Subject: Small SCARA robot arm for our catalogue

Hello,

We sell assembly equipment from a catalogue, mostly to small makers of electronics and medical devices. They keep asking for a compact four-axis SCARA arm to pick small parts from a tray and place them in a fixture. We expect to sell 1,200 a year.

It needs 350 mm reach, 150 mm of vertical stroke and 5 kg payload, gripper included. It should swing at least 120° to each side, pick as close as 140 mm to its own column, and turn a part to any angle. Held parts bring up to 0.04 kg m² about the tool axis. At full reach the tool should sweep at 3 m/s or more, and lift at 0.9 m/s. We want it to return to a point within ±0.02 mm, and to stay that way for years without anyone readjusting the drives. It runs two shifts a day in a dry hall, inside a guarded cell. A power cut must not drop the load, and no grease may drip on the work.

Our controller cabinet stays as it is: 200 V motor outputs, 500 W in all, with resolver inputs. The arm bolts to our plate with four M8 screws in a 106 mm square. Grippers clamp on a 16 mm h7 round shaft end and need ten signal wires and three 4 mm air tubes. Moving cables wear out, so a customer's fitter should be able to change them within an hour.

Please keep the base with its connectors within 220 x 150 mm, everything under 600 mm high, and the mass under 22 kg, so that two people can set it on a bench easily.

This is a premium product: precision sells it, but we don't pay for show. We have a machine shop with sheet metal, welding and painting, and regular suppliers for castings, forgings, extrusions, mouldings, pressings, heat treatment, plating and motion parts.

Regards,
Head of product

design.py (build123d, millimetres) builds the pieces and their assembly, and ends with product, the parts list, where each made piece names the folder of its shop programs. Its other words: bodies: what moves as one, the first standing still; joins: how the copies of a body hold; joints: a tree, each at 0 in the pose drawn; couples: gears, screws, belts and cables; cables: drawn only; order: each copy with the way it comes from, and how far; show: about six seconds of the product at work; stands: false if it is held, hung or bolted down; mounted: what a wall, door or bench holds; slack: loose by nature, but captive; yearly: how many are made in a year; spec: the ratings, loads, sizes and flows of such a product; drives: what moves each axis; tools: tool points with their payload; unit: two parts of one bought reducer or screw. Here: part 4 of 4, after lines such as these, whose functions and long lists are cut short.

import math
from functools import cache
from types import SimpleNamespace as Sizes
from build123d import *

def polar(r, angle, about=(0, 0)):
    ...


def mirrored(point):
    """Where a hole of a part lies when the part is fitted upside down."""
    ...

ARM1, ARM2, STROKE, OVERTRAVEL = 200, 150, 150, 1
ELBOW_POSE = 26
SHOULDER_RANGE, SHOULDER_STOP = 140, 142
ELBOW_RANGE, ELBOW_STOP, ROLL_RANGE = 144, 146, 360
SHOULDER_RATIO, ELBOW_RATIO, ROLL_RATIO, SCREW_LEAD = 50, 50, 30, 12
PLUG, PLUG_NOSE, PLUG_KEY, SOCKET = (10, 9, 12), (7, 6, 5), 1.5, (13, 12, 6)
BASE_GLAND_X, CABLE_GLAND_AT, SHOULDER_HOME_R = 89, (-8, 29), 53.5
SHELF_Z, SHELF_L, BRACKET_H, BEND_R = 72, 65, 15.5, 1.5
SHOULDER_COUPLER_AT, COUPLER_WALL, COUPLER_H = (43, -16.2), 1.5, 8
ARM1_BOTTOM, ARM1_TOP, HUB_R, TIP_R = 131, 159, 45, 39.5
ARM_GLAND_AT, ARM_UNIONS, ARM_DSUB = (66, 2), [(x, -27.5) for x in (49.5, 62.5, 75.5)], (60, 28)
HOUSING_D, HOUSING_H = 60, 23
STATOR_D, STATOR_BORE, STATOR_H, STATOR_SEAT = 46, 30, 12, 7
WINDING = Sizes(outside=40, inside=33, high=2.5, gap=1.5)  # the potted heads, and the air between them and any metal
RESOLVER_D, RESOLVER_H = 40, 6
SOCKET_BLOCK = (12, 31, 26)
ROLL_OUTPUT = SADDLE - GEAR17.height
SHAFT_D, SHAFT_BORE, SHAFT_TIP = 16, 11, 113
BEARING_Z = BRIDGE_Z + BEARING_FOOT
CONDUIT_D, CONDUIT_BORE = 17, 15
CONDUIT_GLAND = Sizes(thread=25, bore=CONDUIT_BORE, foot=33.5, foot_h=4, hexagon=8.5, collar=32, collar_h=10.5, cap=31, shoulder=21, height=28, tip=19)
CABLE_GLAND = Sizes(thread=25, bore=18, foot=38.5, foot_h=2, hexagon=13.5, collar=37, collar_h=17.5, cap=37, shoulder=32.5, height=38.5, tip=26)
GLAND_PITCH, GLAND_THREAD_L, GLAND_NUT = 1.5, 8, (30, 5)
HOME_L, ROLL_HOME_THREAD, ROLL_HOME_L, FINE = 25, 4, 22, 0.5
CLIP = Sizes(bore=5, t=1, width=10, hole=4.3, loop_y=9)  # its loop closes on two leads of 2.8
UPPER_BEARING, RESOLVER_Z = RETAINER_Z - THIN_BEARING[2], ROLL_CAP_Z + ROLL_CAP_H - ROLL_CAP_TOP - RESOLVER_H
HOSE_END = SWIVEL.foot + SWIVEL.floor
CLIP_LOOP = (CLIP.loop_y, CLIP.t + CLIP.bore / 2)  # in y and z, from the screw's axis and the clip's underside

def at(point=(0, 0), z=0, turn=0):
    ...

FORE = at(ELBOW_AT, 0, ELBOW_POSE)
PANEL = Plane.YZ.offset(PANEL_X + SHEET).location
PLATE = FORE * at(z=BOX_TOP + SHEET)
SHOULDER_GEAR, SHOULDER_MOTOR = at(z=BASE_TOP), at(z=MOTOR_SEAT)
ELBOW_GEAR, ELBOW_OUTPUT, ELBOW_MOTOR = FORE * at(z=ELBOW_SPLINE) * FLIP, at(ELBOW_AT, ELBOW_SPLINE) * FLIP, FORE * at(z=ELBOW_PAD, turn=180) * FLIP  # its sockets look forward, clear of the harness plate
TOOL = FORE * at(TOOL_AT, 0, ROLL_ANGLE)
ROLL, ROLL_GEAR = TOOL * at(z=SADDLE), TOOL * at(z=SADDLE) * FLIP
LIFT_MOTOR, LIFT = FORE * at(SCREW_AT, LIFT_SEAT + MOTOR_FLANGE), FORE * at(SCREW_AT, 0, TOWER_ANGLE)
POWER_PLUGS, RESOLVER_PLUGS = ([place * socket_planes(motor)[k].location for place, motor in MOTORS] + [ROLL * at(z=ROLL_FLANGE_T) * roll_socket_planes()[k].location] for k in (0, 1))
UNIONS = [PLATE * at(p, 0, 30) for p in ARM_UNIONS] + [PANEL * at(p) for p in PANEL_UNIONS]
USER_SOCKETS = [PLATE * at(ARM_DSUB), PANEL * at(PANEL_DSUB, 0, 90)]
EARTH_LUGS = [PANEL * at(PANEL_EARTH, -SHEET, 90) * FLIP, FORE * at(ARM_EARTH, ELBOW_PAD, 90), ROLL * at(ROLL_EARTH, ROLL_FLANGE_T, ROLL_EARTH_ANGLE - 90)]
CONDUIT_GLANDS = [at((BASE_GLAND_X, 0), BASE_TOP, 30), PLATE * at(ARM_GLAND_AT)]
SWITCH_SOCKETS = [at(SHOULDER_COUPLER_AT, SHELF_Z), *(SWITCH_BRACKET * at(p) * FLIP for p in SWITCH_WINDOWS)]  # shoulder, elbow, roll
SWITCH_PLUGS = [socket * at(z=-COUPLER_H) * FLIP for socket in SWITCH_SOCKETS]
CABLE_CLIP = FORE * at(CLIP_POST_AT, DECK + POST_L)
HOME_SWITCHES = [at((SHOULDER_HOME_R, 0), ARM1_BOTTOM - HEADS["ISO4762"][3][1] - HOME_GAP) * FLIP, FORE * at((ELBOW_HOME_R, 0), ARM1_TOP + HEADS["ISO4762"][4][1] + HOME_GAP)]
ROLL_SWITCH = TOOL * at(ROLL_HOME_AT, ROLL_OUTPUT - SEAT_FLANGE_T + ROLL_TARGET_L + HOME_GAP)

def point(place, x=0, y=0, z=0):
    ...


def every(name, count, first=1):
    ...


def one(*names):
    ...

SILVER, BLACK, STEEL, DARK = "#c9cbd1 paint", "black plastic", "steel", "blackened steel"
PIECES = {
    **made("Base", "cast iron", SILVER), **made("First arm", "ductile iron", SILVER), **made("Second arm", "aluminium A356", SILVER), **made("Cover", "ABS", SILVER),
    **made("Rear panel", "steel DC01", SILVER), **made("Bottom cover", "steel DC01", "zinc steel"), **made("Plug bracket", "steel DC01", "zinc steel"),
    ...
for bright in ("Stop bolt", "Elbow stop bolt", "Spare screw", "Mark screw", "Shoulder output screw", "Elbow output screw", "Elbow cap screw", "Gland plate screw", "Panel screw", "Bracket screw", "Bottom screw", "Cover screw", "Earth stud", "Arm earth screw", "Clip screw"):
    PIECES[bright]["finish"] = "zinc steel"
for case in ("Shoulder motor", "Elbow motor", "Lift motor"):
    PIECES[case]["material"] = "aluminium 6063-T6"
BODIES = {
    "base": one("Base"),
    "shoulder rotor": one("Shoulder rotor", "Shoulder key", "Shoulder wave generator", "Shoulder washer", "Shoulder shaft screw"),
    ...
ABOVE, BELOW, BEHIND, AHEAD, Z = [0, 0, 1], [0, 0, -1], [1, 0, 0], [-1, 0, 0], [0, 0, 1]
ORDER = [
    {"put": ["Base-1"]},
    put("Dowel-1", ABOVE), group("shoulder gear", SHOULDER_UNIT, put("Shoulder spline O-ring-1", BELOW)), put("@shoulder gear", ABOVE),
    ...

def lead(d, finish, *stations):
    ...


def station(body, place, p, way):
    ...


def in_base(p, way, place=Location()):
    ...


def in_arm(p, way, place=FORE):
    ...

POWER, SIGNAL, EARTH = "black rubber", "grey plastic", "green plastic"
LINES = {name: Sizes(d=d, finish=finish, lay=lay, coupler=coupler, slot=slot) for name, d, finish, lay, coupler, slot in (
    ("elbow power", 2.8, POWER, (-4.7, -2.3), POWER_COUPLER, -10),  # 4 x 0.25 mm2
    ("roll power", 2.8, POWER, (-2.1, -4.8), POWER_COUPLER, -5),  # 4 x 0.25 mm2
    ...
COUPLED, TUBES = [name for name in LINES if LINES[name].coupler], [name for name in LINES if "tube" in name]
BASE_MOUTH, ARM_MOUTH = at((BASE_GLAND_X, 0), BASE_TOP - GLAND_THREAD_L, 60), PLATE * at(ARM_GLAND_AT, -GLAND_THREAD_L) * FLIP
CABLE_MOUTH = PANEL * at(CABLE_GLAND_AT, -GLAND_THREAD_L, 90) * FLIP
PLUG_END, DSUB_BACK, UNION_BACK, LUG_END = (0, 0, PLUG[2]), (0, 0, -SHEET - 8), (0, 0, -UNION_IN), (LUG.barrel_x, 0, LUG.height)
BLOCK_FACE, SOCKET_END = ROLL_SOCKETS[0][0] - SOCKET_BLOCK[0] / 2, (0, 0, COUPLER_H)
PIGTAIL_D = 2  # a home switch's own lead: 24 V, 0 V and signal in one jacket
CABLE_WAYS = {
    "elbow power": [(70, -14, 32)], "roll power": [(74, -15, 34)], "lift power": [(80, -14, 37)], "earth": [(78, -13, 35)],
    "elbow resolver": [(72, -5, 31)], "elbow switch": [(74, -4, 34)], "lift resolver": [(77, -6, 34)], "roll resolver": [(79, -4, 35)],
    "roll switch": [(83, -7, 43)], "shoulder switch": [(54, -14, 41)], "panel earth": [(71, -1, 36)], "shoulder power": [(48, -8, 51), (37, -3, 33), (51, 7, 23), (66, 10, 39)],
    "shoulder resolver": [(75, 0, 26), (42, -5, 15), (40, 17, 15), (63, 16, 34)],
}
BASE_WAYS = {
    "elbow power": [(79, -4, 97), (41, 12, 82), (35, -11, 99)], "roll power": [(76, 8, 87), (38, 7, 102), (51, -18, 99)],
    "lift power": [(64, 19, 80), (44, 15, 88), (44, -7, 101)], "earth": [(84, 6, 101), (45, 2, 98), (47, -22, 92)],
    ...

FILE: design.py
ARM_WAYS = {
    "elbow power": [(26, 21, 203), (3, 29, 205), (-14, 31, 207), (-56, 20, 208)], "elbow resolver": [(47, 8, 203), (14, 25, 200), (-17, 37, 203), (-53, 28, 205)],
    "earth": [(67, 2, 211), (63, -6, 195), (47, -9, 190), (43, 3, 199)], "lift power": [(49, 13, 199), (5, 23, 195)],
    "lift resolver": [(60, 9, 201), (16, 27, 195)], "roll power": [(48, 1, 201), (7, -30, 217), (-44, -42, 261)],
    "roll resolver": [(58, -4, 202), (28, -22, 211), (-42, -39, 265)], "elbow switch": [(44, -4, 198), (7, -23, 201)],
    "roll switch": [(61, -5, 201), (10, -23, 199)], "elbow pigtail": [(32, -17, 207), (-2, -26, 216), (-24, -29, 220), (-78, -29, 220)],
    "roll pigtail": [(-138, -42, 247), (-102, -40, 224)],
}
PAST_CLIP_WAYS = {"roll power": [(-109, -35, 280)], "roll resolver": [(-97, -39, 280)]}


def line(name, *stations):
    return lead(LINES[name].d, LINES[name].finish, *stations)


def way_to(first, points, last, place=Location()):
    """The stations from first to last; at each point between them, the line heads midway between its two chords."""
    path = [Vector(first[1]), *(Vector(point(place, *p)) for p in points), Vector(last[1])]
    return [first, *(station(last[0], Location(), tuple(b), tuple((b - a).normalized() + (c - b).normalized())) for a, b, c in zip(path, path[1:], path[2:])), last]


def from_cable(name):
    """Where a lead leaves the robot cable's jacket. Its leads lie as the conduit's do, with the shoulder's in the places of the user's lines."""
    return in_base((*LINES[name].lay, 0), ABOVE, CABLE_MOUTH)


def at_coupler(name, z, way):
    (x, y), slot = LINES[name].coupler.at, LINES[name].slot
    return in_base((x + slot, y, SHELF_Z + z), way)


def base_tail(name, end):
    """A line from the hose's end, through the gland, into the base."""
    hose, mouth = (in_base((*LINES[name].lay, z), BELOW, BASE_MOUTH) for z in (GLAND_THREAD_L + HOSE_END, 0))
    return line(name, hose, *way_to(mouth, BASE_WAYS[name], end))


def through_gland(name):
    return [in_arm((*LINES[name].lay, z), ABOVE, ARM_MOUTH) for z in (-GLAND_THREAD_L - HOSE_END, 0)]


def arm_tail(name, fitting, end=PLUG_END):
    hose, mouth = through_gland(name)
    return line(name, hose, *way_to(mouth, ARM_WAYS[name], in_arm(end, BELOW, fitting), FORE))


def clipped_tail(name, plug, side):
    """A lead of the roll motor: it rises to the cable clip, and drops from there to its plug."""
    hose, mouth = through_gland(name)
    y, z = CLIP_LOOP
    into, out = (in_arm((s * CLIP.width / 2, y + side * (CLIP.bore - LINES[name].d) / 2, z), AHEAD, CABLE_CLIP) for s in (1, -1))
    return line(name, hose, *way_to(mouth, ARM_WAYS[name], into, FORE), *way_to(out, PAST_CLIP_WAYS[name], in_arm(PLUG_END, BELOW, plug), FORE))


def shoulder_lead(name, d, finish, place, fitting, end=PLUG_END):
    return lead(d, finish, *way_to(from_cable(place), CABLE_WAYS[name], in_base(end, BELOW, fitting)))


def pigtail(body, switch, length, points, socket, place):
    return lead(PIGTAIL_D, SIGNAL, *way_to(station(body, switch, (0, 0, length), ABOVE), points, station(body, socket, SOCKET_END, BELOW), place))


def hanging(name, fitting, end):
    """A line that hangs in a half circle between the conduit's mouth and the end of a fitting in the harness plate."""
    (x0, y0), (x1, y1, z) = (a + b for a, b in zip(ARM_GLAND_AT, mirrored(LINES[name].lay))), point(PLATE.inverse() * fitting, *end)
    radius, loop = math.hypot(x1 - x0, y1 - y0) / 2, PLATE * Plane(((x0 + x1) / 2, (y0 + y1) / 2, z), x_dir=(x0 - x1, y0 - y1, 0), z_dir=(y1 - y0, x0 - x1, 0)).location
    return line(name, *through_gland(name), *(in_arm((*polar(radius, angle), 0), (*polar(1, angle + 90), 0), loop) for angle in range(0, 181, 20)))


def from_sockets(name, z, to):
    """A tail of the roll motor, straight from the socket block through its notch."""
    return line(name, *(in_arm((x, 0, z), AHEAD, ROLL) for x in (BLOCK_FACE, to / 2)))


# Supply: the controller, in its own cabinet, takes 1 kVA at 200-230 V single-phase and holds the fuses, the four drives, the
# resolvers' back-up batteries and the two-channel stop circuit, which opens the drives' contactors and the brake's supply.
#   rail                        load                                        way
#   drive 1, 200 V, 6 A peak    shoulder motor, 200 W                       robot cable, power plug 1
#   drive 2, 200 V, 4.5 A peak  elbow motor, 150 W, 1.5 A rated             robot cable, power coupler (3 poles), conduit, power plug 2
#   drive 3, 200 V, 2 A peak    lift motor, 50 W                            robot cable, power coupler (3 poles), conduit, power plug 3
#   drive 4, 200 V, 3 A peak    roll motor, 100 W                           robot cable, power coupler (3 poles), conduit, power plug 4
#   brake output, 24 V, 0.3 A   lift brake, released by current             the lift motor's lead; power coupler (2 poles, behind an earth pole and an empty one)
#   excitation, 7 V, 50 mA      four resolvers, to the drives' inputs       resolver plug 1; signal coupler (3 x 7 poles), conduit, resolver plugs 2 to 4
#   sensor supply, 24 V, 30 mA  three home switches, to the origin inputs   robot cable, switch plug 1; signal coupler (2 x 3 poles), conduit, switch plug 2 and roll switch plug
#   earth                       motor cases, rear panel, base, second arm   a core in each power lead, the roll's to a lug on its housing; stud in the rear panel;
#                                                                           power coupler (4 poles: 3 for those cores, 1 for the arm's wire), conduit, lug in the second arm; M4 screw on the foot
#   user's, 30 V, 1.5 A         10 wires; 3 tubes for 0.58 MPa              rear panel, conduit, harness plate
CABLES = [
    lead(CONDUIT_D, BLACK, *(station("base swivel", CONDUIT_GLANDS[0], (0, 0, z), ABOVE) for z in (HOSE_END, CONDUIT_GLAND.height)),
         in_base((102, 0, 242), (0.18, 0, 1)), in_base((109, 1, 320), (-0.04, 0, 1)), station("first arm", at(), (82, 5, 401), (-0.77, 0.1, 1)),
         station("first arm", at(), (-9, 15, 445), (-1, 0.12, -0.07)), station("first arm", at(), (-98, 25, 400), (-0.9, 0.1, -1)),
         *(station("arm swivel", CONDUIT_GLANDS[1], (0, 0, z), BELOW) for z in (CONDUIT_GLAND.height, HOSE_END))),
    lead(CABLE_GLAND.bore, POWER, in_base((*CABLE_GLAND_AT, CABLE_GLAND.height), BELOW, PANEL), in_base((0, 0, 0), ABOVE, CABLE_MOUTH)),

    *[line(name, *way_to(from_cable(name), CABLE_WAYS[name], at_coupler(name, -COUPLER_H - PLUG[2], ABOVE))) for name in COUPLED],
    shoulder_lead("shoulder power", 3.4, POWER, "blue tube", POWER_PLUGS[0]),
    shoulder_lead("shoulder resolver", 2.8, SIGNAL, "red tube", RESOLVER_PLUGS[0]),
    shoulder_lead("shoulder switch", 2, SIGNAL, "user", SWITCH_PLUGS[0]),
    shoulder_lead("panel earth", 2, EARTH, "black tube", EARTH_LUGS[0], LUG_END),
    pigtail("base", HOME_SWITCHES[0], HOME_L, BASE_WAYS["shoulder pigtail"], SWITCH_SOCKETS[0], Location()),
    *[base_tail(name, at_coupler(name, COUPLER_H, BELOW)) for name in COUPLED],
    base_tail("user", in_base(DSUB_BACK, ABOVE, USER_SOCKETS[1])),
    *[base_tail(name, in_base(UNION_BACK, ABOVE, union)) for name, union in zip(TUBES, UNIONS[3:])],

    *[arm_tail(f"{axis} power", plug) for axis, plug in zip(("elbow", "lift"), POWER_PLUGS[1:])],
    clipped_tail("roll power", POWER_PLUGS[3], -1),
    *[arm_tail(f"{axis} resolver", plug) for axis, plug in zip(("elbow", "lift"), RESOLVER_PLUGS[1:])],
    clipped_tail("roll resolver", RESOLVER_PLUGS[3], 1),
    *[arm_tail(f"{axis} switch", plug) for axis, plug in zip(("elbow", "roll"), SWITCH_PLUGS[1:])],
    arm_tail("earth", EARTH_LUGS[1], LUG_END),
    pigtail("second arm", HOME_SWITCHES[1], HOME_L, ARM_WAYS["elbow pigtail"], SWITCH_SOCKETS[1], FORE),
    pigtail("second arm", ROLL_SWITCH, ROLL_HOME_L, ARM_WAYS["roll pigtail"], SWITCH_SOCKETS[2], FORE),
    hanging("user", USER_SOCKETS[0], DSUB_BACK),
    *[hanging(name, union, UNION_BACK) for name, union in zip(TUBES, UNIONS)],
    from_sockets("roll power", (STATOR_SEAT + STATOR_H + HOUSING_H) / 2, WINDING.outside),
    from_sockets("roll resolver", RESOLVER_Z + RESOLVER_H / 2, RESOLVER_D),
    line("earth", in_arm((BLOCK_FACE + 4, SOCKET_BLOCK[1] / 2, HOUSING_H + 3), (-0.6, 1, 0), ROLL), in_arm(LUG_END, BELOW, EARTH_LUGS[2])),
]

GEAR_EFFICIENCY = 0.85
product = {
    "name": "Four-axis beltless SCARA robot, 350 mm reach",
    "yearly": 1200,
    "pieces": PIECES,
    "bodies": BODIES,
    "joins": [
        ["Roll stator-1", "Roll housing-1", "glue"], ["Roll magnets-1", "Hollow shaft-1", "glue"], ["Roll resolver-1", "Roll cap-1", "glue"], ["Roll resolver rotor-1", "Hollow shaft-1", "glue"],
        ["Oil seal-1", "Nut seat-1", "press"], ["Buffer-1", "Coupling-1", "glue"], ["Buffer-2", "Limit block-1", "glue"],
        ["Coupling-1", "Lift rotor-1", "clamp"], ["Coupling-1", "Ball screw-1", "clamp"], ["Stop collar-1", "Spline shaft-1", "clamp"],
        *[[socket, "Plug bracket-1", "snap"] for socket in one("Harness socket", "Signal socket", "Switch socket")],
        *[[socket, "Switch bracket-1", "snap"] for socket in ("Switch socket-2", "Roll switch socket-1")],
        ["Rotor bearing inner-2", "Hollow shaft-1", "press"],
        *[[dowel, piece, "press"] for dowel, piece in zip(every("Dowel", 5, 2), one("First arm", "Second arm", "First arm", "Roll housing", "Nut seat"))],
        # The inserts go in hot, and the ABS that they displace flows into their knurls
        *[[insert, "Cover-1", "press"] for insert in every("Cover insert", 3)],
        # Each plug is pushed in and held by a latch of its own, which isn't drawn
        *[[f"{plug}-{k + 1}", socket, "press"] for k, socket in enumerate(one("Shoulder motor", "Elbow motor", "Lift motor", "Roll sockets")) for plug in ("Power plug", "Resolver plug")],
        ["Harness plug-1", "Harness socket-1", "press"], ["Signal plug-1", "Signal socket-1", "press"], ["Roll switch plug-1", "Roll switch socket-1", "press"],
        *[[plug, socket, "press"] for plug, socket in zip(every("Switch plug", 2), every("Switch socket", 2))],
    ],
    # The ranges are the controller's, and the roll has no other limit. The hard stops lie beyond them: 2 degrees at shoulder and elbow; 1 mm at the lift's two buffers.
    # The lift homes by creeping up against its buffer, and takes its zero from the resolver's next zero below that.
    # With shoulder and elbow both far to one side, the nose reaches the conduit and the base's rear; the controller keeps it out of that zone.
    "joints": [
        {"name": "shoulder", "type": "hinge", "on": "base", "moves": "first arm", "at": [0, 0, ARM1_BOTTOM], "axis": Z, "range": [-SHOULDER_RANGE, SHOULDER_RANGE]},
        {"name": "elbow", "type": "hinge", "on": "first arm", "moves": "second arm", "at": point(FORE, z=ARM1_TOP), "axis": Z, "range": [-ELBOW_RANGE - ELBOW_POSE, ELBOW_RANGE - ELBOW_POSE]},
        {"name": "lift", "type": "slide", "on": "second arm", "moves": "bridge", "at": point(TOOL, z=BEARING_Z), "axis": Z, "range": [-STROKE, 0]},
        {"name": "roll", "type": "hinge", "on": "bridge", "moves": "tool shaft", "at": point(TOOL, z=BEARING_Z), "axis": Z, "range": [-ROLL_RANGE, ROLL_RANGE]},
        {"name": "roll output", "type": "hinge", "on": "second arm", "moves": "roll output", "at": point(TOOL, z=ROLL_OUTPUT), "axis": Z},
        {"name": "shoulder rotor", "type": "hinge", "on": "base", "moves": "shoulder rotor", "at": point(SHOULDER_MOTOR), "axis": Z},
        {"name": "elbow rotor", "type": "hinge", "on": "second arm", "moves": "elbow rotor", "at": point(ELBOW_MOTOR), "axis": Z},
        {"name": "lift rotor", "type": "hinge", "on": "second arm", "moves": "lift rotor", "at": point(LIFT_MOTOR), "axis": Z},
        {"name": "roll rotor", "type": "hinge", "on": "second arm", "moves": "roll rotor", "at": point(ROLL, z=STATOR_SEAT), "axis": Z},
        *[{"name": swivel, "type": "hinge", "on": link, "moves": swivel, "at": point(gland, z=HOSE_END), "axis": Z, "slack": True}
          for swivel, link, gland in zip(("base swivel", "arm swivel"), ("base", "second arm"), CONDUIT_GLANDS)],
    ],
    "couples": [
        {"follows": "shoulder rotor", "drive": "shoulder", "ratio": -SHOULDER_RATIO, "between": one("Shoulder wave generator", "Shoulder flexspline"), "unit": True},
        {"follows": "elbow rotor", "drive": "elbow", "ratio": ELBOW_RATIO, "between": one("Elbow wave generator", "Elbow flexspline"), "unit": True},
        {"follows": "lift rotor", "drive": "lift", "ratio": -360 / SCREW_LEAD, "between": one("Ball screw", "Ball nut"), "unit": True},
        # The ball spline is no gear: its nut turns the shaft and lets it slide
        {"follows": "roll output", "drive": "roll", "ratio": 1, "between": one("Spline nut", "Spline shaft"), "unit": True},
        {"follows": "roll rotor", "drive": "roll output", "ratio": -ROLL_RATIO, "between": one("Roll wave generator", "Roll flexspline"), "unit": True},
    ],
    # Rated: the motor's torque through the gear or screw, less its losses. Peak: the gear's limit, or three times the motor's rating.
    "drives": [
        {"joint": "shoulder", "by": one("Shoulder stator", "Shoulder rotor"), "rated": round(0.64 * SHOULDER_RATIO * GEAR_EFFICIENCY), "peak": 73, "speed": 610},
        {"joint": "elbow", "by": one("Elbow stator", "Elbow rotor"), "rated": round(0.48 * ELBOW_RATIO * GEAR_EFFICIENCY), "peak": 44, "speed": 700},
        {"joint": "lift", "by": one("Lift stator", "Lift rotor"), "rated": 75, "peak": 225, "speed": 1100, "brake": True},
        {"joint": "roll", "by": one("Roll stator", "Roll magnets"), "rated": round(0.32 * ROLL_RATIO * GEAR_EFFICIENCY), "peak": 16, "speed": 1020},
    ],
    "tools": [{"on": "Spline shaft-1", "at": point(TOOL, z=SHAFT_TIP), "payload_kg": 5}],
    "cables": CABLES,
    "order": ORDER,
    "show": [
        {"move": {"shoulder": 45, "elbow": 40, "roll": -60}, "seconds": 1}, {"move": {"lift": -STROKE}, "seconds": 0.6}, {"move": {"lift": -20}, "seconds": 0.6},
        {"move": {"shoulder": -50, "elbow": -100, "roll": 180}, "seconds": 1.6}, {"move": {"lift": -130, "roll": 300}, "seconds": 0.7}, {"move": {"lift": 0}, "seconds": 0.5},
        {"move": {"shoulder": 0, "elbow": 0, "roll": 0}, "seconds": 1.2},
    ],
    # Bolted down inside a guarded cell: the arms and the bridge under the open eye can pinch.
    "stands": False,
    "mounted": ["Base-1"],
    "spec": {"grams": 19000, "volts": 200, "watts": 500, "mates": [["Base-1", "holes 106"]]},
}
